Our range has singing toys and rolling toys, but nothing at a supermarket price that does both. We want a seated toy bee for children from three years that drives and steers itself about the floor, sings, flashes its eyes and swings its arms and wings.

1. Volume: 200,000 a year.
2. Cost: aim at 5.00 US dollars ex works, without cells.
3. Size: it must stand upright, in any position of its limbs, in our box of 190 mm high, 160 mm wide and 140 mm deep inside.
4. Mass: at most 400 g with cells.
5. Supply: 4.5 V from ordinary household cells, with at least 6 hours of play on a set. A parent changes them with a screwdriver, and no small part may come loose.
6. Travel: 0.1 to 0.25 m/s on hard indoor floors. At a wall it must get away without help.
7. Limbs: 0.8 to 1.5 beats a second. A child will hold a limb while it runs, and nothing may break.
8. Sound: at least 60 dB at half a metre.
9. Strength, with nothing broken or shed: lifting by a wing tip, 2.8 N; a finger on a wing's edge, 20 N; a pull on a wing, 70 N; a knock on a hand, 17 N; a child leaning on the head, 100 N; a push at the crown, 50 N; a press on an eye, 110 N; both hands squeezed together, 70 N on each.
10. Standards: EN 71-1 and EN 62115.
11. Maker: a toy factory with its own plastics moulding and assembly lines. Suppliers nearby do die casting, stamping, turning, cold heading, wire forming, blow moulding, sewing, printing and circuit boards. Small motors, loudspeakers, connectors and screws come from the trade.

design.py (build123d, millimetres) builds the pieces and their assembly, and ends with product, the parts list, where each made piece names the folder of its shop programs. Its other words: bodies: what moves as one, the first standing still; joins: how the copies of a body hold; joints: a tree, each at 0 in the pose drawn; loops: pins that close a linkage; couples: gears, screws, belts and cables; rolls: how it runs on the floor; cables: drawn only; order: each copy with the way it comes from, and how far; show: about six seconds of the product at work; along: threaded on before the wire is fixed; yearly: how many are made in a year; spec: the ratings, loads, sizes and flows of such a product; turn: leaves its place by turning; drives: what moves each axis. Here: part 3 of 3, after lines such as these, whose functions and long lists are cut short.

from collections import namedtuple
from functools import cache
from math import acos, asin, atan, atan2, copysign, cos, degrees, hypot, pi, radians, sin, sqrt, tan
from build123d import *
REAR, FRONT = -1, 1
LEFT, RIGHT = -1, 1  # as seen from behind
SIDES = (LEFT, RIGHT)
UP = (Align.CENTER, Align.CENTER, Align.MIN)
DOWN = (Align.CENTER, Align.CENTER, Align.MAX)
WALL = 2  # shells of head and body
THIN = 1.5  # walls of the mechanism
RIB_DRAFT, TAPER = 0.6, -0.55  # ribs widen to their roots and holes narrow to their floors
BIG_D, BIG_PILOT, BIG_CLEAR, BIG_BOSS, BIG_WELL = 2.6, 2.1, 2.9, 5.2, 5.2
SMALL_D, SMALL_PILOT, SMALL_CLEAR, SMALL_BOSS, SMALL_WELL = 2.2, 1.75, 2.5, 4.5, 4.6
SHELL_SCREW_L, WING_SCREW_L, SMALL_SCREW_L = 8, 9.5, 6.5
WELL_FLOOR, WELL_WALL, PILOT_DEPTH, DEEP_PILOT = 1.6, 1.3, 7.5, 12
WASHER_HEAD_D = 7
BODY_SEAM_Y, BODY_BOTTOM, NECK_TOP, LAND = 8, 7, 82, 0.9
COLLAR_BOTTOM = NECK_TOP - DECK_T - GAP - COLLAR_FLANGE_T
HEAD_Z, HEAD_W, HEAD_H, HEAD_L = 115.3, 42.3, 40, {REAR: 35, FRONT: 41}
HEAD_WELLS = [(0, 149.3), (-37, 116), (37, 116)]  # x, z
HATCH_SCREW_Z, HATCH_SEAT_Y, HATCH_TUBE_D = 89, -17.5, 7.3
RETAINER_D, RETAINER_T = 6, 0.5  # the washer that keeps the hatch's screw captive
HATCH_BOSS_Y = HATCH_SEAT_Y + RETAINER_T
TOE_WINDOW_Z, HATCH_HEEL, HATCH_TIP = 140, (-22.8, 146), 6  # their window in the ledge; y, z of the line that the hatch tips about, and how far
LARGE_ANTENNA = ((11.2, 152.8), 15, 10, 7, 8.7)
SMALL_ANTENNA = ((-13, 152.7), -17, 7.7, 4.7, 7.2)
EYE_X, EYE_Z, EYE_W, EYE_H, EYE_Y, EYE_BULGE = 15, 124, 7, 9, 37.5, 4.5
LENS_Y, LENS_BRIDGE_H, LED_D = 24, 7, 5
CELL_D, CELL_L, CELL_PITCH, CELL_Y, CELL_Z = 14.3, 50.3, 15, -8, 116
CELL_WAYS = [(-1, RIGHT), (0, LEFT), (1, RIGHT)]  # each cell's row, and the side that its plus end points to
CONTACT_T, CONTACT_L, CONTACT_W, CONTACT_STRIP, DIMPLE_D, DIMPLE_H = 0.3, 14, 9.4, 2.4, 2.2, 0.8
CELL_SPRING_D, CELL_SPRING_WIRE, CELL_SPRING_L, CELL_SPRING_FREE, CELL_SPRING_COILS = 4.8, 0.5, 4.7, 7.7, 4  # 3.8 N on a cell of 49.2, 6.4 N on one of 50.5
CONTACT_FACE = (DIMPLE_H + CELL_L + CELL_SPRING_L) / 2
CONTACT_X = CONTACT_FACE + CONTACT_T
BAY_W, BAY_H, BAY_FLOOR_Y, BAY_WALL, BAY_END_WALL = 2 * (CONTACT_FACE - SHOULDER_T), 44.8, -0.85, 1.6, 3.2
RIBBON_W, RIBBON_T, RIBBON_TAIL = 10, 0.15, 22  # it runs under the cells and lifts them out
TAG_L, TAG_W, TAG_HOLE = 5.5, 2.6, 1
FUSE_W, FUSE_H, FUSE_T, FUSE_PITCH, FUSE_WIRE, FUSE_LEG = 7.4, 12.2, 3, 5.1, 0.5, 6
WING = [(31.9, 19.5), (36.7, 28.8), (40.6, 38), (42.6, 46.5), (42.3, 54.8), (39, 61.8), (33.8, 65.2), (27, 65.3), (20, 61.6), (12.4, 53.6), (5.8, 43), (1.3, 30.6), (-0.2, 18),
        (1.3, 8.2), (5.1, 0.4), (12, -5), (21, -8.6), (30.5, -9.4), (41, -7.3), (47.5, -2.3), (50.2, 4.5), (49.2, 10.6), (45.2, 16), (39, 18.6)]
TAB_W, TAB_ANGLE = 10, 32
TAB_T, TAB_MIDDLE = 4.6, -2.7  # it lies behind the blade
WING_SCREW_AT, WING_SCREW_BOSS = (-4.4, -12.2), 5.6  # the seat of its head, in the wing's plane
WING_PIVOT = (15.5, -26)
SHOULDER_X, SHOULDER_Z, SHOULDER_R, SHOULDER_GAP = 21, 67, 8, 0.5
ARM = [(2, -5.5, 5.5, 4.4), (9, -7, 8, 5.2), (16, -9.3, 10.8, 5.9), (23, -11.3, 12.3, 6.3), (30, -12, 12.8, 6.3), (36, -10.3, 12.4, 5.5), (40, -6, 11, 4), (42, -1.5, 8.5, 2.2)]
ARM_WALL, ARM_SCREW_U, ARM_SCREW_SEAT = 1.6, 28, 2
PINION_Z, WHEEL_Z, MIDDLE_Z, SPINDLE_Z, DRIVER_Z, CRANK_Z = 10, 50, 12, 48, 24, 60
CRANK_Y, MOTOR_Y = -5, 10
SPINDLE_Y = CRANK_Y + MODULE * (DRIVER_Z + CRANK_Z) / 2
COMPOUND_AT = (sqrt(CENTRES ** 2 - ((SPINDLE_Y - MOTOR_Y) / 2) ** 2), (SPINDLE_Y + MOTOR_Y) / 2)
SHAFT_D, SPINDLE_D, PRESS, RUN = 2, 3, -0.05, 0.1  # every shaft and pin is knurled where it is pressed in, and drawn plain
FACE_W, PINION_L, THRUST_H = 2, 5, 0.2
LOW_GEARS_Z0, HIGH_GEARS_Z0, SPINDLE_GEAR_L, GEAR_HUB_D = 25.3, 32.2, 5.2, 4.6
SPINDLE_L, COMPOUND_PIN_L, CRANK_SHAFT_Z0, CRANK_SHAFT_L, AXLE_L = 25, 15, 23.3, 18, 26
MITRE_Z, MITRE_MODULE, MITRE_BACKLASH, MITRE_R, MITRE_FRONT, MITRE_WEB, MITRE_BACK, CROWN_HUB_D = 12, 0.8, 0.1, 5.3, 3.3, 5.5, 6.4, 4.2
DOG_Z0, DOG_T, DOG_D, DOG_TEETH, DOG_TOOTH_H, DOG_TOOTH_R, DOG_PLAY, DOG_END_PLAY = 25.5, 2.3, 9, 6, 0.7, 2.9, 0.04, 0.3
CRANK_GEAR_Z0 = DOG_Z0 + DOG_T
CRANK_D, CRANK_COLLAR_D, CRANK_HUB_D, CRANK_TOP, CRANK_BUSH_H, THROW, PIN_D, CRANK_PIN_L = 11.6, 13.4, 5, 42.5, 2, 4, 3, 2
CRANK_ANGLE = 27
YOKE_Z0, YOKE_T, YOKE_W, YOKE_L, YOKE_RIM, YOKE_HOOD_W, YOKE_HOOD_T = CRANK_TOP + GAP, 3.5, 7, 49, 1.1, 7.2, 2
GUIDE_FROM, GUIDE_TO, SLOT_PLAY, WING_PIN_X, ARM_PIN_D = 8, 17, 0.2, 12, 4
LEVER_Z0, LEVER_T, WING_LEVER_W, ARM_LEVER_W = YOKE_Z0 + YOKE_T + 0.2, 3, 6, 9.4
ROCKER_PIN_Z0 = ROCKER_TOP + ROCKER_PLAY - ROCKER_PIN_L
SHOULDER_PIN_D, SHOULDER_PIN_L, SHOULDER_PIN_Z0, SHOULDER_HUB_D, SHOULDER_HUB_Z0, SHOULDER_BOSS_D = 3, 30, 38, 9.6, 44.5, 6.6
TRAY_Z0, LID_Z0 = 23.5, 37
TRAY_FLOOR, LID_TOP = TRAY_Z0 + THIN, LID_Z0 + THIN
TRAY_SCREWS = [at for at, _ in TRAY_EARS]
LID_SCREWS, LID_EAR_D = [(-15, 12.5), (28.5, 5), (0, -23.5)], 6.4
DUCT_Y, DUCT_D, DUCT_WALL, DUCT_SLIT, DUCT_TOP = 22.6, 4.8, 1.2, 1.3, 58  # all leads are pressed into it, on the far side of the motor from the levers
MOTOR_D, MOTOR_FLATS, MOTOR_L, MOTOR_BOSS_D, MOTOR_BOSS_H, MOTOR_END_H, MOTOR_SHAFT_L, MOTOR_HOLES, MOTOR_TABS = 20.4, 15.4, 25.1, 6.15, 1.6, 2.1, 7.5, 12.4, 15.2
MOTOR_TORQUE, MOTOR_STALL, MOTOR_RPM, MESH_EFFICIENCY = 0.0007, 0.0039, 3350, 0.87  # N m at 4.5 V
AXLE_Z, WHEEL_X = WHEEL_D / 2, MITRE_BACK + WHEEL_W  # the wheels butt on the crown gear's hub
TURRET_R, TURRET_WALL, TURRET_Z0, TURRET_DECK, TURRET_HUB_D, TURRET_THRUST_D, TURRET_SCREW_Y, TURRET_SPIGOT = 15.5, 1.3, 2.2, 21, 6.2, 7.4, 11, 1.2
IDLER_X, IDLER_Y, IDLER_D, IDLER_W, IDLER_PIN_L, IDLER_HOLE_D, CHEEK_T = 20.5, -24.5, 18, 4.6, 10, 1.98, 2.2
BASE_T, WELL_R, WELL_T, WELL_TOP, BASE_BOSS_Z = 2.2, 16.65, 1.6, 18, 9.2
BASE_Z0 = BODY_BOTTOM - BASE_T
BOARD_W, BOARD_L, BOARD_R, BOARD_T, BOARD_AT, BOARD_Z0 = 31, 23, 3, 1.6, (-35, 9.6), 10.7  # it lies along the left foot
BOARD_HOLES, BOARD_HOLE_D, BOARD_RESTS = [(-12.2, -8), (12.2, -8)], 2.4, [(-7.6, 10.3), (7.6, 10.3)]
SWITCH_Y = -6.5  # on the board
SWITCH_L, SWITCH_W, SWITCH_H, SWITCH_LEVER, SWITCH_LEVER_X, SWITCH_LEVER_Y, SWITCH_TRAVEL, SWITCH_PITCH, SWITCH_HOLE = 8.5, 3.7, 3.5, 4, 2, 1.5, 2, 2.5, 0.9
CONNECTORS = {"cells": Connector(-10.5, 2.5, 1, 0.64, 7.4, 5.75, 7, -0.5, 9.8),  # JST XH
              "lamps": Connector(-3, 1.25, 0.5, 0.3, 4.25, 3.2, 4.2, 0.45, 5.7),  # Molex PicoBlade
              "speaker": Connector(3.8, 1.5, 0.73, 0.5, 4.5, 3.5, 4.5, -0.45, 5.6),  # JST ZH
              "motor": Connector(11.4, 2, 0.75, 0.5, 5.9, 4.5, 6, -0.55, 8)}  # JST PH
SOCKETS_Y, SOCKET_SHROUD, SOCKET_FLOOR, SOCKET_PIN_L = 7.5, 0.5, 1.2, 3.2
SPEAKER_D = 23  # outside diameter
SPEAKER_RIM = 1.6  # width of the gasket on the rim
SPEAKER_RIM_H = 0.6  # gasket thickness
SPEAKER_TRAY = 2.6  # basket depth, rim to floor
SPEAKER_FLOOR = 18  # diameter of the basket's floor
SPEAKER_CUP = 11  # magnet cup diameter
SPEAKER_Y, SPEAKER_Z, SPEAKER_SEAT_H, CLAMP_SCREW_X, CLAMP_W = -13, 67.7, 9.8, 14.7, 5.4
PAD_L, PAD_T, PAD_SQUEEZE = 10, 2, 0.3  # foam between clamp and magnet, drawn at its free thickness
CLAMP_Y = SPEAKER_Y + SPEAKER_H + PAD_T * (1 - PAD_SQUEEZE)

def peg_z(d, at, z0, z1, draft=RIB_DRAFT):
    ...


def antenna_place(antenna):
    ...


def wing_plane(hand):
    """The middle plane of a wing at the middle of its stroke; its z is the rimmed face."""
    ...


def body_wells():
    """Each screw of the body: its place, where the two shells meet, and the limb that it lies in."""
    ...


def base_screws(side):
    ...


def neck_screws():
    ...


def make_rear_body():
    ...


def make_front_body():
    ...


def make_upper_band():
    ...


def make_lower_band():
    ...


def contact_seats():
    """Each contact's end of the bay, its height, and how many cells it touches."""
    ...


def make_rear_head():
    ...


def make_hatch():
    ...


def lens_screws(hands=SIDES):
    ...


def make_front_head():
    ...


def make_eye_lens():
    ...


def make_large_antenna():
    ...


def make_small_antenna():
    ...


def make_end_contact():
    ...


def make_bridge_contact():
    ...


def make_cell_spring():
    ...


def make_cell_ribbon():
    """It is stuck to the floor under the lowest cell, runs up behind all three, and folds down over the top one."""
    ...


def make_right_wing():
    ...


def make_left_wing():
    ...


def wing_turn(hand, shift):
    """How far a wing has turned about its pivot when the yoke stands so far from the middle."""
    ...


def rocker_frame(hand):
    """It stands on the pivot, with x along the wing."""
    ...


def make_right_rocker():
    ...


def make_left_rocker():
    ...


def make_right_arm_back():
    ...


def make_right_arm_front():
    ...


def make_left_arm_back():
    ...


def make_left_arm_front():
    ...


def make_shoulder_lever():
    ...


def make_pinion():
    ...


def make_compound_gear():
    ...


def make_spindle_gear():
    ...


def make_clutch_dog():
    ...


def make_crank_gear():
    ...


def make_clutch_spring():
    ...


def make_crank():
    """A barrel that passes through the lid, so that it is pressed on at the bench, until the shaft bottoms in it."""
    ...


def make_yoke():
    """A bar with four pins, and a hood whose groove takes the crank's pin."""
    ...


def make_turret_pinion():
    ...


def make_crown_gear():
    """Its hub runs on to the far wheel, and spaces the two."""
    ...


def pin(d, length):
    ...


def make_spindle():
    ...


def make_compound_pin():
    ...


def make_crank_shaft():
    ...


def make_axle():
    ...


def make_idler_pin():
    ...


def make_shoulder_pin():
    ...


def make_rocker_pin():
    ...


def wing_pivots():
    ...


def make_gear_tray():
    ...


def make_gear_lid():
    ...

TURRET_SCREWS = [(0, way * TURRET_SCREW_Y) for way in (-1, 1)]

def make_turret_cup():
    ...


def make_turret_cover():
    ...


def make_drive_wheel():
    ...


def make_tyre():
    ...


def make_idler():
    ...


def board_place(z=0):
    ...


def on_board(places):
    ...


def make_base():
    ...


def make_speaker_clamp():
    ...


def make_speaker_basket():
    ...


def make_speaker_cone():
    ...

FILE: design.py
def make_speaker_gasket():
    with BuildPart() as gasket:
        Cylinder(SPEAKER_D / 2, SPEAKER_RIM_H, align=(Align.CENTER, Align.CENTER, Align.MAX))
        Cylinder(SPEAKER_D / 2 - SPEAKER_RIM, SPEAKER_RIM_H, align=(Align.CENTER, Align.CENTER, Align.MAX), mode=Mode.SUBTRACT)
    return gasket.part


def make_speaker_terminals():
    wide = (SPEAKER_FLOOR - SPEAKER_CUP) / 2 - 0.6
    with BuildPart() as terminals:
        with Locations((0, -(SPEAKER_FLOOR + SPEAKER_CUP) / 4, -SPEAKER_TRAY - 0.5)):
            Box(SPEAKER_CUP * 0.38, wide, 0.6, align=(Align.CENTER, Align.CENTER, Align.MAX))
        with Locations((-SPEAKER_CUP * 0.1, -(SPEAKER_FLOOR + SPEAKER_CUP) / 4, -SPEAKER_TRAY - 1.1), (SPEAKER_CUP * 0.1, -(SPEAKER_FLOOR + SPEAKER_CUP) / 4, -SPEAKER_TRAY - 1.1)):
            Cylinder(min(wide, SPEAKER_CUP * 0.2) * 0.4, 0.2, align=(Align.CENTER, Align.CENTER, Align.MAX))  # solder
    return terminals.part


def make_board():
    with BuildPart() as board:
        with BuildSketch():
            RectangleRounded(BOARD_W, BOARD_L, BOARD_R)
            with Locations(*BOARD_HOLES):
                Circle(BOARD_HOLE_D / 2, mode=Mode.SUBTRACT)
            with Locations(*[(k * SWITCH_PITCH, SWITCH_Y) for k in (-1, 0, 1)]):
                Circle(SWITCH_HOLE / 2, mode=Mode.SUBTRACT)
            for kind in CONNECTORS.values():
                with Locations(*[(kind.x + way * kind.pitch / 2, SOCKETS_Y) for way in (-1, 1)]):
                    Circle(kind.hole / 2, mode=Mode.SUBTRACT)
        extrude(amount=BOARD_T)
    return board.part


def make_switch_body():
    with BuildPart() as body:
        Box(SWITCH_L, SWITCH_W, SWITCH_H, align=UP)
        with Locations((0, 0, SWITCH_H)):
            Box(SWITCH_LEVER_X + SWITCH_TRAVEL + 0.2, SWITCH_LEVER_Y + 0.2, 2, mode=Mode.SUBTRACT)
        with GridLocations(SWITCH_PITCH, 0, 3, 1):
            Box(0.6, 0.4, 3.2, align=DOWN)
    return body.part


def make_switch_lever():
    with BuildPart() as knob:
        with Locations((-SWITCH_TRAVEL / 2, 0, SWITCH_H - 0.95)):
            Box(SWITCH_LEVER_X, SWITCH_LEVER_Y, SWITCH_LEVER + 0.95, align=UP)
    return knob.part


def header(kind):
    """A shrouded socket of two poles, with a keyway."""
    with BuildPart() as part:
        with Locations((0, kind.middle)):
            Box(kind.width, kind.depth, kind.height, align=UP)
        with Locations((0, kind.middle, SOCKET_FLOOR)):
            Box(kind.width - 2 * SOCKET_SHROUD, kind.depth - 2 * SOCKET_SHROUD, kind.height, align=UP, mode=Mode.SUBTRACT)
        with Locations((0, kind.middle + kind.depth / 2, kind.height / 2)):
            Box(1.1, 3 * SOCKET_SHROUD, kind.height, align=UP, mode=Mode.SUBTRACT)
        with GridLocations(kind.pitch, 0, 2, 1):
            Box(kind.pin, kind.pin, SOCKET_PIN_L, align=DOWN)
    return part.part


def plug(kind):
    """Its plug with the key, as it sits in the socket."""
    with BuildPart() as part:
        with Locations((0, kind.middle, SOCKET_FLOOR)):
            Box(kind.width - 2 * SOCKET_SHROUD + 0.04, kind.depth - 2 * SOCKET_SHROUD, kind.top - SOCKET_FLOOR, align=UP)
        with Locations((0, kind.middle + kind.depth / 2 - SOCKET_SHROUD, kind.top)):
            Box(1, 2 * SOCKET_SHROUD, kind.top - kind.height / 2 - 0.5, align=DOWN)
        with Locations((0, kind.middle, kind.top)):
            Box(kind.width - 0.1, kind.depth, kind.top - kind.height - 0.1, align=DOWN)
    return part.part


def make_xh_socket():
    return header(CONNECTORS["cells"])


def make_xh_plug():
    return plug(CONNECTORS["cells"])


def make_picoblade_socket():
    return header(CONNECTORS["lamps"])


def make_picoblade_plug():
    return plug(CONNECTORS["lamps"])


def make_zh_socket():
    return header(CONNECTORS["speaker"])


def make_zh_plug():
    return plug(CONNECTORS["speaker"])


def make_socket():
    return header(CONNECTORS["motor"])


def make_plug():
    return plug(CONNECTORS["motor"])


def make_motor():
    with BuildPart() as can:  # its face is z = 0 and its shaft points down
        Cylinder(MOTOR_D / 2, MOTOR_L, align=UP)
        Box(MOTOR_D, MOTOR_FLATS, MOTOR_L, align=UP, mode=Mode.INTERSECT)
        add(peg_z(MOTOR_BOSS_D, (0, 0), -MOTOR_BOSS_H, MOTOR_L + MOTOR_END_H, 0))
        with Locations(*[(hand * MOTOR_TABS / 2, 0, MOTOR_L) for hand in SIDES]):
            Box(0.3, 1.8, 2.8, align=UP)
        add(peg_z(SHAFT_D + 0.04, (0, 0), -MOTOR_BOSS_H, MOTOR_L + MOTOR_END_H, 0), mode=Mode.SUBTRACT)
        with GridLocations(MOTOR_HOLES, 0, 2, 1):
            Cylinder(1, 3.5, align=UP, mode=Mode.SUBTRACT)
    return can.part


def make_motor_shaft():
    return pin(SHAFT_D, MOTOR_SHAFT_L + MOTOR_L + MOTOR_END_H)


def make_cell():
    with BuildPart() as cell:
        Cylinder(CELL_D / 2, CELL_L - 1.2, align=UP)
        chamfer(cell.edges().filter_by(GeomType.CIRCLE), 0.45)
        Cylinder(2.55, CELL_L, align=UP)
    return cell.part


def make_fuse():
    with BuildPart() as fuse:  # its legs point down from z = 0
        Box(FUSE_W, FUSE_T, FUSE_H, align=UP)
        fillet(fuse.edges(), 1)
        for x, length in ((FUSE_PITCH / 2, FUSE_LEG), (-FUSE_PITCH / 2, FUSE_LEG / 2)):  # one leg is cropped for the lead
            add(peg_z(FUSE_WIRE, (x, 0), 1, -length, 0))
    return fuse.part


def make_retainer():
    with BuildPart() as washer:  # its bore is drawn at the thread's outside; it grips the thread's root
        Cylinder(RETAINER_D / 2, RETAINER_T, align=UP)
        Cylinder(BIG_D / 2, RETAINER_T, align=UP, mode=Mode.SUBTRACT)
    return washer.part


def make_speaker_pad():
    with BuildPart() as pad:
        Box(PAD_L, CLAMP_W, PAD_T, align=DOWN)
    return pad.part


def make_led():
    with BuildPart() as led:
        Cylinder(LED_D / 2, 8.6, align=UP)
        fillet(led.edges().group_by(Axis.Z)[-1], LED_D / 2 - 0.1)
        Cylinder(2.9, 1, align=UP)
        with GridLocations(2.5, 0, 2, 1):
            Box(0.5, 0.5, 4, align=DOWN)
    return led.part


def screw(d, length, head_d, head_h, point=0.8, washer_d=0):
    """A cross-head pan screw."""
    with BuildPart() as part:
        Cylinder(head_d / 2, head_h, align=UP)
        fillet(part.edges().group_by(Axis.Z)[-1], head_h * 0.45)
        if washer_d:
            Cylinder(washer_d / 2, 0.6, align=UP)
        Cylinder(d / 2, length - point * d, align=DOWN)
        with Locations((0, 0, -length)):
            Cone(d / 2 - point * d / 2, d / 2, point * d, align=UP)
        with Locations((0, 0, head_h)):
            for turn in (0, 90):
                Box(head_d / 2, d / 5, head_h / 2, rotation=(0, 0, turn), align=DOWN, mode=Mode.SUBTRACT)
    return part.part


# ---------------------------------------------------------------- the pose

YOKE_SHIFT = THROW * sin(radians(CRANK_ANGLE))
ARM_TURN = degrees(atan2(YOKE_SHIFT, BODY_SEAM_Y - CRANK_Y))
ARM_SWING = degrees(atan2(THROW, BODY_SEAM_Y - CRANK_Y))
CRANK_PIN = (YOKE_SHIFT, CRANK_Y + THROW * cos(radians(CRANK_ANGLE)), YOKE_Z0 + CRANK_PIN_L / 2)
FUSE_AT = (CONTACT_FACE - FUSE_WIRE / 2, BAY_FLOOR_Y + BAY_WALL + 0.3 + FUSE_LEG, CELL_Z + CELL_PITCH - FUSE_PITCH / 2)  # one leg lies along the plus tag
FROM_BEHIND, FROM_AHEAD, FROM_BELOW = (90, 0, 0), (-90, 0, 0), (180, 0, 0)  # a screw's turn


def in_mesh(at, count, driver_at, driver_count, driver_turn):
    """How a wheel is turned so that its gaps take the teeth of another."""
    bearing = degrees(atan2(at[1] - driver_at[1], at[0] - driver_at[0]))
    return bearing + 180 + 180 / count + (bearing - driver_turn) * driver_count / count


SPINDLE_TURN = in_mesh((0, SPINDLE_Y), DRIVER_Z, (0, CRANK_Y), CRANK_Z, 0)
COMPOUND_TURN = in_mesh(COMPOUND_AT, MIDDLE_Z, (0, SPINDLE_Y), SPINDLE_Z, SPINDLE_TURN)
MOTOR_TURN = in_mesh((0, MOTOR_Y), PINION_Z, COMPOUND_AT, WHEEL_Z, COMPOUND_TURN)


def rocker_place(hand):
    return rocker_frame(hand) * Rot(0, 0, wing_turn(hand, YOKE_SHIFT))


def wing_place(hand):
    return rocker_place(hand) * rocker_frame(hand).inverse() * wing_plane(hand).location


def shoulder_place(hand, z=0):
    return Location((hand * SHOULDER_X, BODY_SEAM_Y, z), (0, 0, ARM_TURN))


def along_x(hand, x, y, z):
    """Stands a round piece on x, with its z toward that side."""
    return Location((x, y, z), (0, hand * 90, 0))


def contact_place(hand, z):
    return Plane((hand * CONTACT_X, BAY_FLOOR_Y - CONTACT_L, z), x_dir=(0, 1, 0), z_dir=(-hand, 0, 0)).location


if __name__ == "__main__":
    shell_screw, wing_screw = screw(BIG_D, SHELL_SCREW_L, 4.9, 2.16), screw(SMALL_D, WING_SCREW_L, 4.2, 1.83)
    small_screw, washer_screw = screw(SMALL_D, SMALL_SCREW_L, 4.2, 1.83), screw(SMALL_D, SMALL_SCREW_L, 4.2, 1.83, washer_d=WASHER_HEAD_D)
    motor_screw = screw(2, 4, 4, 1.6, point=0.12)
    shoulder_lever, drive_wheel, tyre, idler = make_shoulder_lever(), make_drive_wheel(), make_tyre(), make_idler()
    end_contact, bridge_contact, cell, led = make_end_contact(), make_bridge_contact(), make_cell(), make_led()
    idler_pin, shoulder_pin, rocker_pin, cell_spring = make_idler_pin(), make_shoulder_pin(), make_rocker_pin(), make_cell_spring()
    switch_place = board_place(BOARD_Z0) * Location((0, SWITCH_Y, 0), FROM_BELOW)
    speaker_place = Location((0, SPEAKER_Y, SPEAKER_Z), (90, 0, 180))
    socket_place = {load: board_place(BOARD_Z0 + BOARD_T) * Pos(kind.x, SOCKETS_Y) for load, kind in CONNECTORS.items()}
    assembly = Compound(children=[
        Location() * make_rear_body(),  # Rear body-1
        Location() * make_front_body(),  # Front body-1
        Location() * make_upper_band(),  # Upper band-1
        Location() * make_lower_band(),  # Lower band-1
        Location() * make_base(),  # Base-1
        Location() * make_rear_head(),  # Rear head-1
        Location() * make_front_head(),  # Front head-1
        Location() * make_hatch(),  # Hatch-1
        Location() * make_eye_lens(),  # Eye lens-1
        antenna_place(LARGE_ANTENNA) * make_large_antenna(),  # Large antenna-1
        antenna_place(SMALL_ANTENNA) * make_small_antenna(),  # Small antenna-1
        wing_place(LEFT) * make_left_wing(),  # Left wing-1
        wing_place(RIGHT) * make_right_wing(),  # Right wing-1
        rocker_place(LEFT) * make_left_rocker(),  # Left rocker-1
        rocker_place(RIGHT) * make_right_rocker(),  # Right rocker-1
        shoulder_place(LEFT, SHOULDER_Z) * make_left_arm_back(),  # Left arm back-1
        shoulder_place(LEFT, SHOULDER_Z) * make_left_arm_front(),  # Left arm front-1
        shoulder_place(RIGHT, SHOULDER_Z) * make_right_arm_back(),  # Right arm back-1

        shoulder_place(RIGHT, SHOULDER_Z) * make_right_arm_front(),  # Right arm front-1
        *[shoulder_place(hand) * shoulder_lever for hand in SIDES],  # Shoulder lever
        *[Pos(hand * SHOULDER_X, BODY_SEAM_Y, SHOULDER_PIN_Z0) * shoulder_pin for hand in SIDES],  # Shoulder pin
        *[Pos(*at, ROCKER_PIN_Z0) * rocker_pin for at in wing_pivots()],  # Rocker pin
        Location() * make_gear_tray(),  # Gear tray-1
        Location() * make_gear_lid(),  # Gear lid-1
        Pos(0, MOTOR_Y, LID_TOP) * make_motor(),  # Motor-1
        Pos(0, MOTOR_Y, LID_TOP - MOTOR_SHAFT_L) * make_motor_shaft(),  # Motor shaft-1
        Pos(0, MOTOR_Y, LID_TOP - MOTOR_SHAFT_L + PINION_L) * Rot(0, 0, MOTOR_TURN) * Rot(FROM_BELOW) * make_pinion(),  # Pinion-1
        Pos(*COMPOUND_AT, TRAY_Z0) * make_compound_pin(),  # Compound pin-1
        Location((*COMPOUND_AT, LOW_GEARS_Z0), (0, 0, COMPOUND_TURN)) * make_compound_gear(),  # Compound gear-1
        Pos(0, SPINDLE_Y, AXLE_Z + MITRE_FRONT) * make_spindle(),  # Spindle-1
        Location((0, SPINDLE_Y, LOW_GEARS_Z0), (0, 0, SPINDLE_TURN)) * make_spindle_gear(),  # Spindle gear-1
        Location((0, SPINDLE_Y, AXLE_Z), (0, 0, 180 / MITRE_Z)) * make_turret_pinion(),  # Turret pinion-1
        Pos(0, CRANK_Y, CRANK_SHAFT_Z0) * make_crank_shaft(),  # Crank shaft-1
        Pos(0, CRANK_Y, DOG_Z0) * make_clutch_dog(),  # Clutch dog-1
        Pos(0, CRANK_Y, CRANK_GEAR_Z0) * make_crank_gear(),  # Crank gear-1
        Pos(0, CRANK_Y, CRANK_GEAR_Z0 + FACE_W) * make_clutch_spring(),  # Clutch spring-1
        Location((0, CRANK_Y, 0), (0, 0, -CRANK_ANGLE)) * make_crank(),  # Crank-1
        Pos(YOKE_SHIFT, CRANK_Y, YOKE_Z0) * make_yoke(),  # Yoke-1
        Pos(0, SPINDLE_Y) * make_turret_cup(),  # Turret cup-1
        Pos(0, SPINDLE_Y) * make_turret_cover(),  # Turret cover-1
        along_x(RIGHT, -AXLE_L / 2, SPINDLE_Y, AXLE_Z) * make_axle(),  # Axle-1
        along_x(RIGHT, 0, SPINDLE_Y, AXLE_Z) * make_crown_gear(),  # Crown gear-1
        *[along_x(-hand, hand * WHEEL_X, SPINDLE_Y, AXLE_Z) * drive_wheel for hand in SIDES],  # Drive wheel
        *[along_x(hand, hand * MITRE_BACK, SPINDLE_Y, AXLE_Z) * tyre for hand in SIDES],  # Tyre
        *[along_x(hand, hand * (IDLER_X - IDLER_W / 2), IDLER_Y, IDLER_D / 2) * idler for hand in SIDES],  # Idler
        *[along_x(hand, hand * (IDLER_X - IDLER_PIN_L / 2), IDLER_Y, IDLER_D / 2) * idler_pin for hand in SIDES],  # Idler pin
        board_place(BOARD_Z0) * make_board(),  # Board-1
        switch_place * make_switch_body(),  # Switch body-1
        switch_place * make_switch_lever(),  # Switch lever-1
        socket_place["cells"] * make_xh_socket(),  # XH socket-1
        socket_place["cells"] * make_xh_plug(),  # XH plug-1
        socket_place["lamps"] * make_picoblade_socket(),  # PicoBlade socket-1
        socket_place["lamps"] * make_picoblade_plug(),  # PicoBlade plug-1
        socket_place["speaker"] * make_zh_socket(),  # ZH socket-1
        socket_place["speaker"] * make_zh_plug(),  # ZH plug-1
        socket_place["motor"] * make_socket(),  # Socket-1
        socket_place["motor"] * make_plug(),  # Plug-1
        speaker_place * make_speaker_basket(),  # Speaker basket-1
        speaker_place * make_speaker_cone(),  # Speaker cone-1
        speaker_place * make_speaker_gasket(),  # Speaker gasket-1
        speaker_place * make_speaker_terminals(),  # Speaker terminals-1
        Location((0, CLAMP_Y, SPEAKER_Z), FROM_AHEAD) * make_speaker_clamp(),  # Speaker clamp-1
        Location((0, CLAMP_Y, SPEAKER_Z), FROM_AHEAD) * make_speaker_pad(),  # Speaker pad-1
        Plane(FUSE_AT, x_dir=(0, 0, 1), z_dir=(0, 1, 0)).location * make_fuse(),  # Fuse-1
        *[Location((hand * EYE_X, LENS_Y - 1, EYE_Z), (-90, 0, 90)) * led for hand in SIDES],  # LED
        *[contact_place(hand, z) * end_contact for hand, z, cells in contact_seats() if cells == 1],  # End contact
        *[contact_place(hand, z) * bridge_contact for hand, z, cells in contact_seats() if cells == 2],  # Bridge contact
        *[along_x(plus, -plus * CONTACT_FACE, CELL_Y, CELL_Z + row * CELL_PITCH) * cell_spring for row, plus in CELL_WAYS],  # Cell spring
        Location() * make_cell_ribbon(),  # Cell ribbon-1
        *[along_x(plus, plus * (CELL_SPRING_L - CONTACT_FACE), CELL_Y, CELL_Z + row * CELL_PITCH) * cell for row, plus in CELL_WAYS],  # Cell
        *[Location((x, meet - WELL_FLOOR, z), FROM_BEHIND) * shell_screw for (x, z), meet, *_ in body_wells()],  # Body screw
        *[Location((x, -WELL_FLOOR, z), FROM_BEHIND) * shell_screw for x, z in HEAD_WELLS],  # Head screw
        Location((0, HATCH_SEAT_Y - WELL_FLOOR, HATCH_SCREW_Z), FROM_BEHIND) * shell_screw,  # Hatch screw-1
        Location((0, HATCH_BOSS_Y, HATCH_SCREW_Z), FROM_BEHIND) * make_retainer(),  # Screw retainer-1
        *[Location((*at, BASE_BOSS_Z - WELL_FLOOR), FROM_BELOW) * shell_screw for side in (REAR, FRONT) for at in base_screws(side)],  # Base screw
        *[Location((x, BODY_SEAM_Y + WELL_FLOOR, z), FROM_AHEAD) * small_screw for x, z in neck_screws()],  # Neck screw
        *[shoulder_place(hand, SHOULDER_Z) * Location((hand * ARM_SCREW_U, -ARM_SCREW_SEAT, 0), FROM_BEHIND) * small_screw for hand in SIDES],  # Arm screw
        *[Location((x, SPINDLE_Y + y, AXLE_Z - TURRET_SPIGOT - THIN), FROM_BELOW) * small_screw for x, y in TURRET_SCREWS],  # Turret screw
        *[Pos(*at, TRAY_FLOOR) * small_screw for at in TRAY_SCREWS],  # Tray screw
        *[Pos(*at, LID_TOP) * small_screw for at in LID_SCREWS],  # Lid screw
        *[Pos(*at, BOARD_Z0 + BOARD_T) * small_screw for at in on_board(BOARD_HOLES)],  # Board screw
        *[Location((hand * CLAMP_SCREW_X, CLAMP_Y + THIN, SPEAKER_Z), FROM_AHEAD) * small_screw for hand in SIDES],  # Clamp screw
        *[Location((x, LENS_Y, z), FROM_BEHIND) * small_screw for x, z in lens_screws()],  # Lens screw
        *[wing_place(hand) * Location((hand * WING_SCREW_AT[0], WING_SCREW_AT[1], TAB_MIDDLE), FROM_BEHIND) * wing_screw for hand in SIDES],  # Wing screw
        *[antenna_place(which) * Location((0, 0, -WALL - 0.1), FROM_BELOW) * washer_screw for which in (LARGE_ANTENNA, SMALL_ANTENNA)],  # Antenna screw
        *[Location((hand * MOTOR_HOLES / 2, MOTOR_Y, LID_Z0), FROM_BELOW) * motor_screw for hand in SIDES],  # Motor screw
    ])


# ---------------------------------------------------------------- the product

YELLOW, PURPLE, BLACK, NATURAL = "#f8cf0c plastic", "#4b1687 plastic", "black plastic", "white plastic"
MOTOR = "small brushed DC motor FF-130, flat can 25.1 x 20.4 x 15.4, shaft 2 x 7.5 with a knurled end, 4.5 V, 3350 rpm at 0.12 A, stall 0.5 A"
SWITCH = "slide switch SPDT, 8.5 x 3.7, 2 mm travel, lever 4"
SPEAKER = "small loudspeaker 23 x 5, 8 ohm, 0.5 W"
MADE = {
    ("ABS", YELLOW): ["Rear body", "Front body", "Base", "Rear head", "Front head", "Hatch"],
    ("ABS", PURPLE): ["Large antenna", "Small antenna", "Left wing", "Right wing", "Left arm back", "Left arm front", "Right arm back", "Right arm front"],
    ("ABS", BLACK): ["Upper band", "Lower band", "Speaker clamp"],
    ("acetal (POM)", BLACK): ["Turret cup", "Turret cover"],
    ("ABS", NATURAL): ["Gear tray", "Gear lid"],
    ("PC", "clear"): ["Eye lens"],
    ("acetal (POM)", NATURAL): ["Pinion", "Turret pinion", "Spindle gear", "Clutch dog", "Crank"],
    ("acetal (POM)", PURPLE): ["Left rocker", "Right rocker"],
    ("PA6", NATURAL): ["Compound gear", "Crank gear", "Crown gear"],
    ("zinc alloy ZP3 (Zamak 3)", "grey"): ["Shoulder lever", "Yoke"],
    ("PP", BLACK): ["Drive wheel", "Idler"],
    ("TPE", "black rubber"): ["Tyre"],
    ("cold-heading steel C10C", "nickel"): ["Spindle", "Compound pin", "Crank shaft", "Axle", "Idler pin", "Shoulder pin", "Rocker pin"],
    ("spring steel", "steel"): ["Clutch spring"],
    ("spring steel", "nickel"): ["Cell spring"],
    ("steel DC01", "nickel"): ["End contact", "Bridge contact"],
    ("FR4", "green"): ["Board"],
}
pieces = {name: {"folder": name.lower().replace(" ", "_"), "material": material, "finish": finish} for (material, finish), names in MADE.items() for name in names}
for names, d, length in ((("Body", "Head", "Hatch", "Base"), BIG_D, SHELL_SCREW_L), (("Wing",), SMALL_D, WING_SCREW_L), (("Neck", "Arm", "Turret", "Tray", "Lid", "Board", "Clamp", "Lens"), SMALL_D, SMALL_SCREW_L)):
    pieces |= {f"{name} screw": {"bought": f"TAPPING {d}x{length}"} for name in names}
pieces |= {
    "Antenna screw": {"bought": f"washer-head tapping screw {SMALL_D} x {SMALL_SCREW_L}, washer {WASHER_HEAD_D}", "material": "steel", "finish": "zinc steel", "grams": 0.45,
                      "threads": [{"male": True, "d": SMALL_D, "pitch": -1, "from": [0, 0, 0], "to": [0, 0, -SMALL_SCREW_L]}]},
    "Motor screw": {"bought": "ISO7045 M2x4"},
    "Motor": {"bought": MOTOR, "material": "steel", "finish": "zinc steel", "grams": 23,
              "threads": [{"male": False, "d": 2, "pitch": 0.4, "from": [hand * MOTOR_HOLES / 2, 0, 0], "to": [hand * MOTOR_HOLES / 2, 0, 3.5]} for hand in SIDES]},
    "Motor shaft": {"bought": MOTOR, "material": "steel", "finish": "steel", "grams": 1},
    "Switch body": {"bought": SWITCH, "material": "zinc steel", "finish": "zinc steel", "grams": 0.24},
    "Switch lever": {"bought": SWITCH, "material": "pom", "finish": BLACK, "grams": 0.04},
    "Socket": {"bought": "board connector JST B2B-PH-K, 2 poles, 2 A", "material": "PA6", "finish": NATURAL, "grams": 0.12},
    "Plug": {"bought": "keyed plug JST PHR-2, 2 poles, 2 A", "material": "PA6", "finish": NATURAL, "grams": 0.1},
    "XH socket": {"bought": "board connector JST B2B-XH-A, 2 poles, 3 A", "material": "PA6", "finish": NATURAL, "grams": 0.25},
    "XH plug": {"bought": "keyed plug JST XHP-2, 2 poles, 3 A", "material": "PA6", "finish": NATURAL, "grams": 0.2},
    "ZH socket": {"bought": "board connector JST B2B-ZR, 2 poles, 1 A", "material": "PA6", "finish": NATURAL, "grams": 0.07},
    "ZH plug": {"bought": "keyed plug JST ZHR-2, 2 poles, 1 A", "material": "PA6", "finish": NATURAL, "grams": 0.05},
    "PicoBlade socket": {"bought": "board connector Molex PicoBlade 53047-0210, 2 poles, 1 A", "material": "PA6", "finish": NATURAL, "grams": 0.06},
    "PicoBlade plug": {"bought": "keyed plug Molex PicoBlade 51021-0200, 2 poles, 1 A", "material": "PA6", "finish": NATURAL, "grams": 0.04},
    "Speaker basket": {"bought": SPEAKER, "material": "zinc steel", "finish": "zinc steel", "grams": 3.6},
    "Speaker cone": {"bought": SPEAKER, "material": "paper or polyester film", "finish": "black", "grams": 0.11, "flexible": True},
    "Speaker gasket": {"bought": SPEAKER, "material": "grey board", "finish": "grey", "grams": 0.06},
    "Speaker terminals": {"bought": SPEAKER, "material": "epoxy board with solder pads", "finish": "green", "grams": 0.03},
    "Speaker pad": {"bought": f"self-adhesive foam pad {PAD_L} x {CLAMP_W} x {PAD_T}", "material": "foam", "finish": "black foam", "grams": 0.01},
    "Fuse": {"bought": "resettable fuse, radial PTC, 30 V, holds 0.9 A, trips at 1.8 A", "material": "epoxy-coated polymer", "finish": "#d9a520 plastic", "grams": 0.3},
    "Screw retainer": {"bought": f"retaining washer for a captive screw of {BIG_D}, {RETAINER_D} x {RETAINER_T}", "material": "PA6", "finish": NATURAL, "grams": 0.01},
    "Cell ribbon": {"bought": f"satin ribbon {RIBBON_W} wide, hot-cut to 82", "material": "fabric", "finish": "black", "grams": 0.07, "flexible": True},
    "LED": {"bought": "LED 5", "finish": "red"},
    "Cell": {"bought": "CELL AA"},
}


def copies(name, count):
    return [f"{name}-{k + 1}" for k in range(count)]


def hinge(name, at, axis=(0, 0, 1), on="frame", **more):
    return {"name": name, "type": "hinge", "on": on, "moves": name, "at": at, "axis": axis, **more}


def slot(lever_body, pivot, x):
    """A pin of the yoke in the slot of a lever."""
    at = Vector(x + YOKE_SHIFT, CRANK_Y)
    return {"between": [lever_body, "yoke"], "type": "slot", "at": [at.X, at.Y, LEVER_Z0 + LEVER_T / 2], "axis": [0, 0, 1], "along": list((at - Vector(pivot)).normalized())}


def put(*names, way=(0, 0, 1), travel=30):
    return {"put": list(names), "from": way, "travel": travel}


def group(name, *steps):
    return {"group": name, "steps": list(steps)}


BELOW, BEHIND, AHEAD = (0, 0, -1), (0, -1, 0), (0, 1, 0)
HANDS = [(LEFT, "Left", 1), (RIGHT, "Right", 2)]
SOCKETS, PLUGS = ["XH socket-1", "PicoBlade socket-1", "ZH socket-1", "Socket-1"], ["XH plug-1", "PicoBlade plug-1", "ZH plug-1", "Plug-1"]  # J1 to J4
BASE_SLOPE = tan(radians(RIB_DRAFT))
ARM_BACKWARD = (sin(radians(ARM_TURN)), -cos(radians(ARM_TURN)), 0)
CRANK_RATIO = WHEEL_Z / PINION_Z * SPINDLE_Z / MIDDLE_Z * CRANK_Z / DRIVER_Z


def antenna_axis(which, way):
    return (way * sin(radians(which[1])), 0, way * cos(radians(which[1])))


def wing_way(hand, u, v):
    """A direction in a wing's plane, outward and upward."""
    plane = Plane(wing_place(hand))
    return tuple((plane.x_dir * hand * u + plane.y_dir * v).normalized())


def on_wing(at):
    return tuple((wing_place(RIGHT) * Pos(at)).position)


def lead(colour, *points):
    """A stranded lead of 26 AWG through these points; it runs from each toward the next."""
    ways = [Vector(points[min(k + 1, len(points) - 1)]) - Vector(points[max(k - 1, 0)]) for k in range(len(points))]
    return {"d": 1, "finish": f"{colour} plastic", "through": [["frame", list(at), list(way.normalized())] for at, way in zip(points, ways)]}


def from_plug(load, pole):
    """The way of a lead up from its plug, across the lid, in through the slit of the duct and up inside it."""
    kind = CONNECTORS[load]
    (x, y), = on_board([(kind.x + pole * kind.pitch / 2, SOCKETS_Y)])
    k = 2 * list(CONNECTORS).index(load) + (pole > 0)
    z, place = LID_TOP + 1 + 1.1 * k, Vector(0, DUCT_Y) + Vector(1.5, 0).rotate(Axis.Z, (k + 1) // 2 * (-1) ** k * 45)
    return [(x, y, BOARD_Z0 + BOARD_T + kind.top), (x, y, 25), (x - 1, (y + DUCT_Y) / 2 + 4, z - 7), (-18, DUCT_Y + 1, z), (-DUCT_D - 2, DUCT_Y, z), (-DUCT_D / 2, DUCT_Y, z),
            (place.X, place.Y, z + 4), (place.X, place.Y, DUCT_TOP + 1)]


def through_neck(load, pole):
    x = {"cells": 2, "lamps": -2}[load] + pole * 0.7
    return [(x, 20, 68), (x, 11, COLLAR_BOTTOM - 2), (x, 8, NECK_TOP + 6)]


def dance(turns, swivels, seconds):
    """The crank runs on to so many turns, by which time the turret has swivelled so often under the toy."""
    return {"move": {"crank": 360 * turns, "turret": 360 * (swivels - turns * CRANK_Z / DRIVER_Z)}, "seconds": seconds, "steady": True}


TAG_Y, LED_LEG_Y = BAY_FLOOR_Y + TAG_L, LENS_Y - 5
FUSE_END = (FUSE_AT[0], FUSE_AT[1] - FUSE_LEG / 2, FUSE_AT[2] - FUSE_PITCH / 2)
MOTOR_TOP, SPEAKER_BACK, SPEAKER_TAG_Z = LID_TOP + MOTOR_L + 2.8, SPEAKER_Y + SPEAKER_TRAY + 1.3, SPEAKER_Z + (SPEAKER_FLOOR + SPEAKER_CUP) / 4

product = {
    "name": "Dancing toy",
    "yearly": 200000,
    "pieces": pieces,
    "bodies": {
        "frame": ["Base-1"],
        "motor": ["Motor shaft-1", "Pinion-1"],
        "compound": ["Compound gear-1"],
        "spindle": ["Spindle-1", "Spindle gear-1", "Turret pinion-1"],
        "crank": ["Crank shaft-1", "Clutch dog-1", "Crank gear-1", "Clutch spring-1", "Crank-1"],  # above about 30 mN m the gear rides up on the dog and slips
        "yoke": ["Yoke-1"],
        "turret": ["Turret cup-1", "Turret cover-1", *copies("Turret screw", 2)],
        "wheels": ["Axle-1", "Crown gear-1", *copies("Drive wheel", 2), *copies("Tyre", 2)],
        "switch": ["Switch lever-1"],
        **{f"{name.lower()} idler": [f"Idler-{k}"] for _, name, k in HANDS},
        **{f"{name.lower()} wing": [f"{name} rocker-1", f"{name} wing-1", f"Wing screw-{k}"] for _, name, k in HANDS},
        **{f"{name.lower()} arm": [f"Shoulder lever-{k}", f"{name} arm back-1", f"{name} arm front-1", f"Arm screw-{k}"] for _, name, k in HANDS},
    },
    "joins": [
        ["Upper band-1", "Rear body-1", "glue"], ["Lower band-1", "Rear body-1", "glue"],
        ["Pinion-1", "Motor shaft-1", "press"], ["Turret pinion-1", "Spindle-1", "press"], ["Spindle gear-1", "Spindle-1", "press"], ["Compound pin-1", "Gear tray-1", "press"],
        ["Clutch dog-1", "Crank shaft-1", "press"], ["Crank-1", "Crank shaft-1", "press"], ["Crown gear-1", "Axle-1", "press"],
        ["Cell spring-1", "End contact-1", "solder"], ["Cell spring-2", "Bridge contact-2", "solder"], ["Cell spring-3", "Bridge contact-1", "solder"], ["Cell ribbon-1", "Rear head-1", "glue"],
        ["Switch body-1", "Board-1", "solder"], ["Fuse-1", "End contact-2", "solder"], ["Speaker pad-1", "Speaker clamp-1", "glue"],
        *[[name, "Board-1", "solder"] for name in SOCKETS],
        *[[*pair, "press"] for pair in zip(PLUGS, SOCKETS)],  # they hold by their friction ribs, and pull out by hand
        *[join for _, name, k in HANDS for join in (
            [f"Drive wheel-{k}", "Axle-1", "press"], [f"Tyre-{k}", f"Drive wheel-{k}", "press"],
            [f"Motor screw-{k}", "Motor-1", "glue"],  # locked with plastic-safe screw lacquer (vinyl acetate), since their heads bear on ABS
            [f"Idler pin-{k}", "Base-1", "press"], [f"Shoulder pin-{k}", "Gear lid-1", "press"],
            [f"Rocker pin-{k}", "Gear tray-1", "press"], [f"LED-{k}", "Eye lens-1", "glue"],
            [f"End contact-{k}", "Rear head-1", "press"], [f"Bridge contact-{k}", "Rear head-1", "press"])],  # by their barbs
    ],
    "joints": [
        hinge("crank", [0, CRANK_Y, LID_Z0], BELOW),
        hinge("spindle", [0, SPINDLE_Y, LID_Z0]),
        hinge("compound", [*COMPOUND_AT, LOW_GEARS_Z0]),
        hinge("motor", [0, MOTOR_Y, LID_TOP]),
        hinge("turret", [0, SPINDLE_Y, TRAY_Z0], on="spindle"),
        hinge("wheels", [0, SPINDLE_Y, AXLE_Z], (-1, 0, 0), on="turret"),
        {"name": "yoke", "type": "slide", "on": "frame", "moves": "yoke", "at": [0, CRANK_Y, YOKE_Z0], "axis": [1, 0, 0], "range": [-THROW - YOKE_SHIFT, THROW - YOKE_SHIFT]},
        {"name": "switch", "type": "slide", "on": "frame", "moves": "switch", "at": [*on_board([(0, SWITCH_Y)])[0], BASE_Z0], "axis": BEHIND, "range": [0, SWITCH_TRAVEL]},
        *[joint for hand, name, _ in HANDS for joint in (
            hinge(f"{name.lower()} wing", [hand * WING_PIVOT[0], WING_PIVOT[1], LEVER_Z0], range=[wing_turn(hand, end) - wing_turn(hand, YOKE_SHIFT) for end in (THROW, -THROW)]),
            hinge(f"{name.lower()} arm", [hand * SHOULDER_X, BODY_SEAM_Y, LEVER_Z0], range=[-ARM_SWING - ARM_TURN, ARM_SWING - ARM_TURN]),
            hinge(f"{name.lower()} idler", [hand * IDLER_X, IDLER_Y, IDLER_D / 2], (-1, 0, 0)))],
    ],
    "loops": [
        {"between": ["yoke", "crank"], "type": "slot", "at": CRANK_PIN, "axis": [0, 0, 1], "along": [0, 1, 0]},
        *[loop for hand, name, _ in HANDS for loop in (
            slot(f"{name.lower()} wing", (hand * WING_PIVOT[0], WING_PIVOT[1]), hand * WING_PIN_X), slot(f"{name.lower()} arm", (hand * SHOULDER_X, BODY_SEAM_Y), hand * SHOULDER_X))],
    ],
    "couples": [
        {"follows": "spindle", "drive": "crank", "ratio": CRANK_Z / DRIVER_Z, "between": ["Spindle gear-1", "Crank gear-1"]},
        {"follows": "compound", "drive": "spindle", "ratio": -SPINDLE_Z / MIDDLE_Z, "between": ["Compound gear-1", "Spindle gear-1"]},
        {"follows": "motor", "drive": "compound", "ratio": -WHEEL_Z / PINION_Z, "between": ["Pinion-1", "Compound gear-1"]},
        # The turret is a differential. While the tyres' grip holds it straight, the spindle runs on in it and drives the wheels
        # at 20:1 from the motor; when the toy is blocked, the inner tyre skids and the spindle takes the turret round.
        {"follows": "wheels", "drive": "turret", "ratio": -1, "between": ["Crown gear-1", "Turret pinion-1"]},
    ],
    # The one motor shares its torque between the crank and the wheels (9 mN m at 168 rpm); it is listed once, at the crank, and the gears follow from there
    "drives": [{"joint": "crank", "by": ["Motor-1", "Motor shaft-1"], "rated": MOTOR_TORQUE * CRANK_RATIO * MESH_EFFICIENCY ** 3,
                "peak": MOTOR_STALL * CRANK_RATIO * MESH_EFFICIENCY ** 3, "speed": MOTOR_RPM * 6 / CRANK_RATIO, "brake": False}],
    "rolls": {"along": [0, 1, 0], "wheels": [["wheels", *copies("Tyre", 2)], ["left idler", "Idler-1"], ["right idler", "Idler-2"]], "driven_by": "wheels"},
    # One rail: three AA cells, 4.5 V, 0.25 A at play and 0.7 A at most. It runs from the resettable fuse on the plus contact to J1, through Q3 against reversed cells, and through the slide switch, the only stop.
    # Eye lamps, 2 x 9 mA from the voice chip: J2. Speaker, 8 ohm, from Q2: J3. Motor, from Q1 with a flywheel diode: J4. There is no sensor, brake or encoder.
    # The leads are cut to length. They hang from head and speaker, and are pressed into the duct and plugged in while the front is still open. A dab of hot melt relieves each soldered end
    "cables": [
        lead("red", *from_plug("cells", 1), *through_neck("cells", 1), (8, 11, 108), (FUSE_END[0] - 3, 5, FUSE_END[2] - 7), FUSE_END),
        lead("black", *from_plug("cells", -1), *through_neck("cells", -1), (-13, 10.5, 98), (3 - CONTACT_X, 8, CELL_Z - CELL_PITCH), (-CONTACT_X, TAG_Y, CELL_Z - CELL_PITCH)),
        *[lead(colour, *from_plug("lamps", pole), *through_neck("lamps", pole), (-8 + 2 * pole, 13 + pole, 112), (-EYE_X + 2, 13, EYE_Z + pole * 1.25), (-EYE_X, LED_LEG_Y, EYE_Z + pole * 1.25)) for pole, colour in ((-1, "blue"), (1, "green"))],
        *[lead(colour, (-EYE_X, LED_LEG_Y, EYE_Z + pole * 1.25), (-EYE_X + 5, 15, EYE_Z + pole * 3), (EYE_X - 5, 15, EYE_Z + pole * 3), (EYE_X, LED_LEG_Y, EYE_Z + pole * 1.25)) for pole, colour in ((-1, "blue"), (1, "green"))],
        *[lead("yellow", *from_plug("speaker", pole), (pole * 1.1, 19, 67), (pole * 1.1, 9, 71), (pole * 1.1, -2, SPEAKER_TAG_Z - 1), (pole * 1.1, SPEAKER_BACK, SPEAKER_TAG_Z)) for pole in (-1, 1)],
        *[lead(colour, *from_plug("motor", pole), (pole * 4, 20.5, 66), (pole * 7, 15, 70.5), (pole * MOTOR_TABS / 2, MOTOR_Y, MOTOR_TOP)) for pole, colour in ((-1, "black"), (1, "red"))],
    ],
    "order": [
        *[group(f"{name.lower()} wheel", put(f"Drive wheel-{k}"), put(f"Tyre-{k}", way=(-hand, 0, 0), travel=10)) for hand, name, k in HANDS],
        group("wheel set", put("Axle-1"), put("Crown gear-1", way=(1, 0, 0)), *[put(f"@{name.lower()} wheel", way=(hand, 0, 0), travel=15) for hand, name, _ in HANDS]),
        group("spindle", put("Spindle-1"), put("Turret pinion-1", way=BELOW)),
        group("board", put("Board-1"), put("Switch body-1", "Switch lever-1", way=BELOW), put(*SOCKETS)),
        group("crank", put("Crank shaft-1"), put("Clutch dog-1", way=BELOW), put("Crank gear-1"), put("Clutch spring-1"), put("Crank-1")),
        # The pinion is pressed on once the motor is in the lid, with an anvil at the shaft's other end
        group("lid", put("Gear lid-1"), put(*copies("Shoulder pin", 2)), put("Motor-1", "Motor shaft-1"), put(*copies("Motor screw", 2), way=BELOW), put("Pinion-1", way=BELOW)),
        # The spindle gear and the rockers' pins are pressed while the turret is open and the tray is off the base, so that an anvil backs each
        group("gearbox", put("Gear tray-1"), put("Compound pin-1"), put("Turret cup-1", way=BELOW), put("@spindle", way=BELOW), put("Spindle gear-1"), put("@crank"), put("Compound gear-1"),
              put("@lid"), put(*copies("Lid screw", 3)), put("Yoke-1"), put("Left rocker-1", "Right rocker-1"), put(*copies("Rocker pin", 2), travel=40),
              put("@wheel set", way=BELOW), put("Turret cover-1", way=BELOW), put(*copies("Turret screw", 2), way=BELOW)),
        *[group(f"{name.lower()} arm", put(f"{name} arm front-1"), put(f"Shoulder lever-{k}", way=ARM_BACKWARD), put(f"{name} arm back-1", way=ARM_BACKWARD), put(f"Arm screw-{k}", way=ARM_BACKWARD)) for _, name, k in HANDS],
        group("speaker clamp", put("Speaker clamp-1"), put("Speaker pad-1", way=BEHIND)),
        group("rear body", put("Rear body-1"), put("Upper band-1", "Lower band-1", way=BEHIND, travel=50), put(*[f"Speaker {part}-1" for part in ("basket", "cone", "gasket", "terminals")], way=AHEAD, travel=40), put("@speaker clamp", way=AHEAD), put(*copies("Clamp screw", 2), way=AHEAD)),
        *[group(name.lower(), put(f"{name}-1"), put(f"Antenna screw-{k}", way=antenna_axis(which, -1))) for name, which, k in (("Large antenna", LARGE_ANTENNA, 1), ("Small antenna", SMALL_ANTENNA, 2))],
        group("face", put("Front head-1"), put("Eye lens-1", way=BEHIND, travel=50), put(*copies("Lens screw", 4), *copies("LED", 2), way=BEHIND, travel=40), put("@large antenna", way=BEHIND), put("@small antenna", way=BEHIND)),
        *[group(f"contact {k}", put(plate), put(f"Cell spring-{k}", way=(plus, 0, 0))) for k, plate, (_, plus) in zip((1, 2, 3), ("End contact-1", "Bridge contact-2", "Bridge contact-1"), CELL_WAYS)],
        group("rear head", put("Rear head-1"), *[put(name, way=BEHIND, travel=45) for name in ("End contact-2", "@contact 1", "@contact 2", "@contact 3", "Cell ribbon-1")], put("Fuse-1", way=AHEAD)),
        group("head", put("@face"), put("@rear head", way=BEHIND, travel=50), put(*copies("Head screw", 3), way=BEHIND, travel=50)),
        group("hatch", put("Hatch-1"), put("Hatch screw-1", way=BEHIND), put("Screw retainer-1", way=AHEAD)),
        put("Base-1"),
        put(*copies("Idler", 2)), *[put(f"Idler pin-{k}", way=(hand, 0, 0)) for hand, _, k in HANDS],
        put("@board"), put(*copies("Board screw", 2)), put("@gearbox", travel=40), put(*copies("Tray screw", 4), travel=45), put("Plug-1"),
        put("@left arm"), put("@right arm"),
        put("@rear body", way=(0, REAR, BASE_SLOPE), travel=90), put("@head", way=AHEAD, travel=70),
        *[{"put": [name], "path": [(0, 0, 9), (0, 45, 0)]} for name in ("ZH plug-1", "PicoBlade plug-1", "XH plug-1")],
        put("Front body-1", way=(0, FRONT, BASE_SLOPE), travel=50), put(*copies("Body screw", 4), way=BEHIND, travel=90), put(*copies("Neck screw", 2), way=AHEAD), put(*copies("Base screw", 4), way=BELOW),
        put(*copies("Cell", 3), way=BEHIND, travel=45),
        # The loosened hatch tips out at the bottom and drops off its toes. With the wings on, it is then stood upright 6 back and lifted out between them
        {"put": ["@hatch"], "turn": {"at": (0, *HATCH_HEEL), "axis": (-1, 0, 0), "angle": HATCH_TIP}, "path": [(0, -1.6, -1.5), (0, -30, 0)]},
        *[put(f"{name} wing-1", way=wing_way(hand, 1, tan(radians(TAB_ANGLE)))) for hand, name, _ in HANDS],
        *[put(f"Wing screw-{k}", way=wing_way(hand, 0, -1), travel=50) for hand, _, k in HANDS],
    ],
    "show": [{"move": {"switch": SWITCH_TRAVEL}, "seconds": 0.4}, {"light": True, "seconds": 0.4},
             dance(2, swivels=0, seconds=2), dance(2.2, swivels=1, seconds=0.8), dance(4, swivels=1, seconds=2.4)],
    "spec": {
        "grams": 375,  # an estimate: 305 g and three cells
        "volts": 4.5,
        "loads": [  # lifted by the tip of a wing, a finger on its edge, the toy test's pull on it, a knock on a hand, a child leaning on the head, a push at the crown, and the toy test's press on an eye
            {"on": "Right wing-1", "newtons": 3.7, "way": tuple(-Plane(wing_place(RIGHT)).z_dir), "at": on_wing(WING[6])},
            {"on": "Right wing-1", "newtons": 20, "way": wing_way(RIGHT, 0, -1), "at": on_wing(WING[6])},
            {"on": "Right wing-1", "newtons": 70, "way": wing_way(RIGHT, 1, tan(radians(TAB_ANGLE))), "at": on_wing(WING[0])},
            {"on": "Right arm front-1", "newtons": 17, "way": BELOW, "at": tuple((shoulder_place(RIGHT, SHOULDER_Z) * Pos(ARM[-1][0], 0, ARM[-1][2])).position)},
            {"on": "Rear head-1", "newtons": 100, "way": BELOW, "at": (0, -WALL, HEAD_Z + HEAD_H)},
            {"on": "Rear head-1", "newtons": 50, "way": AHEAD, "at": (HEAD_W / 8, -HEAD_L[REAR] / 2, HEAD_WELLS[0][1])},
            {"on": "Eye lens-1", "newtons": 110, "way": BEHIND, "at": (EYE_X, EYE_Y + EYE_BULGE, EYE_Z)},
        ],
    },
}
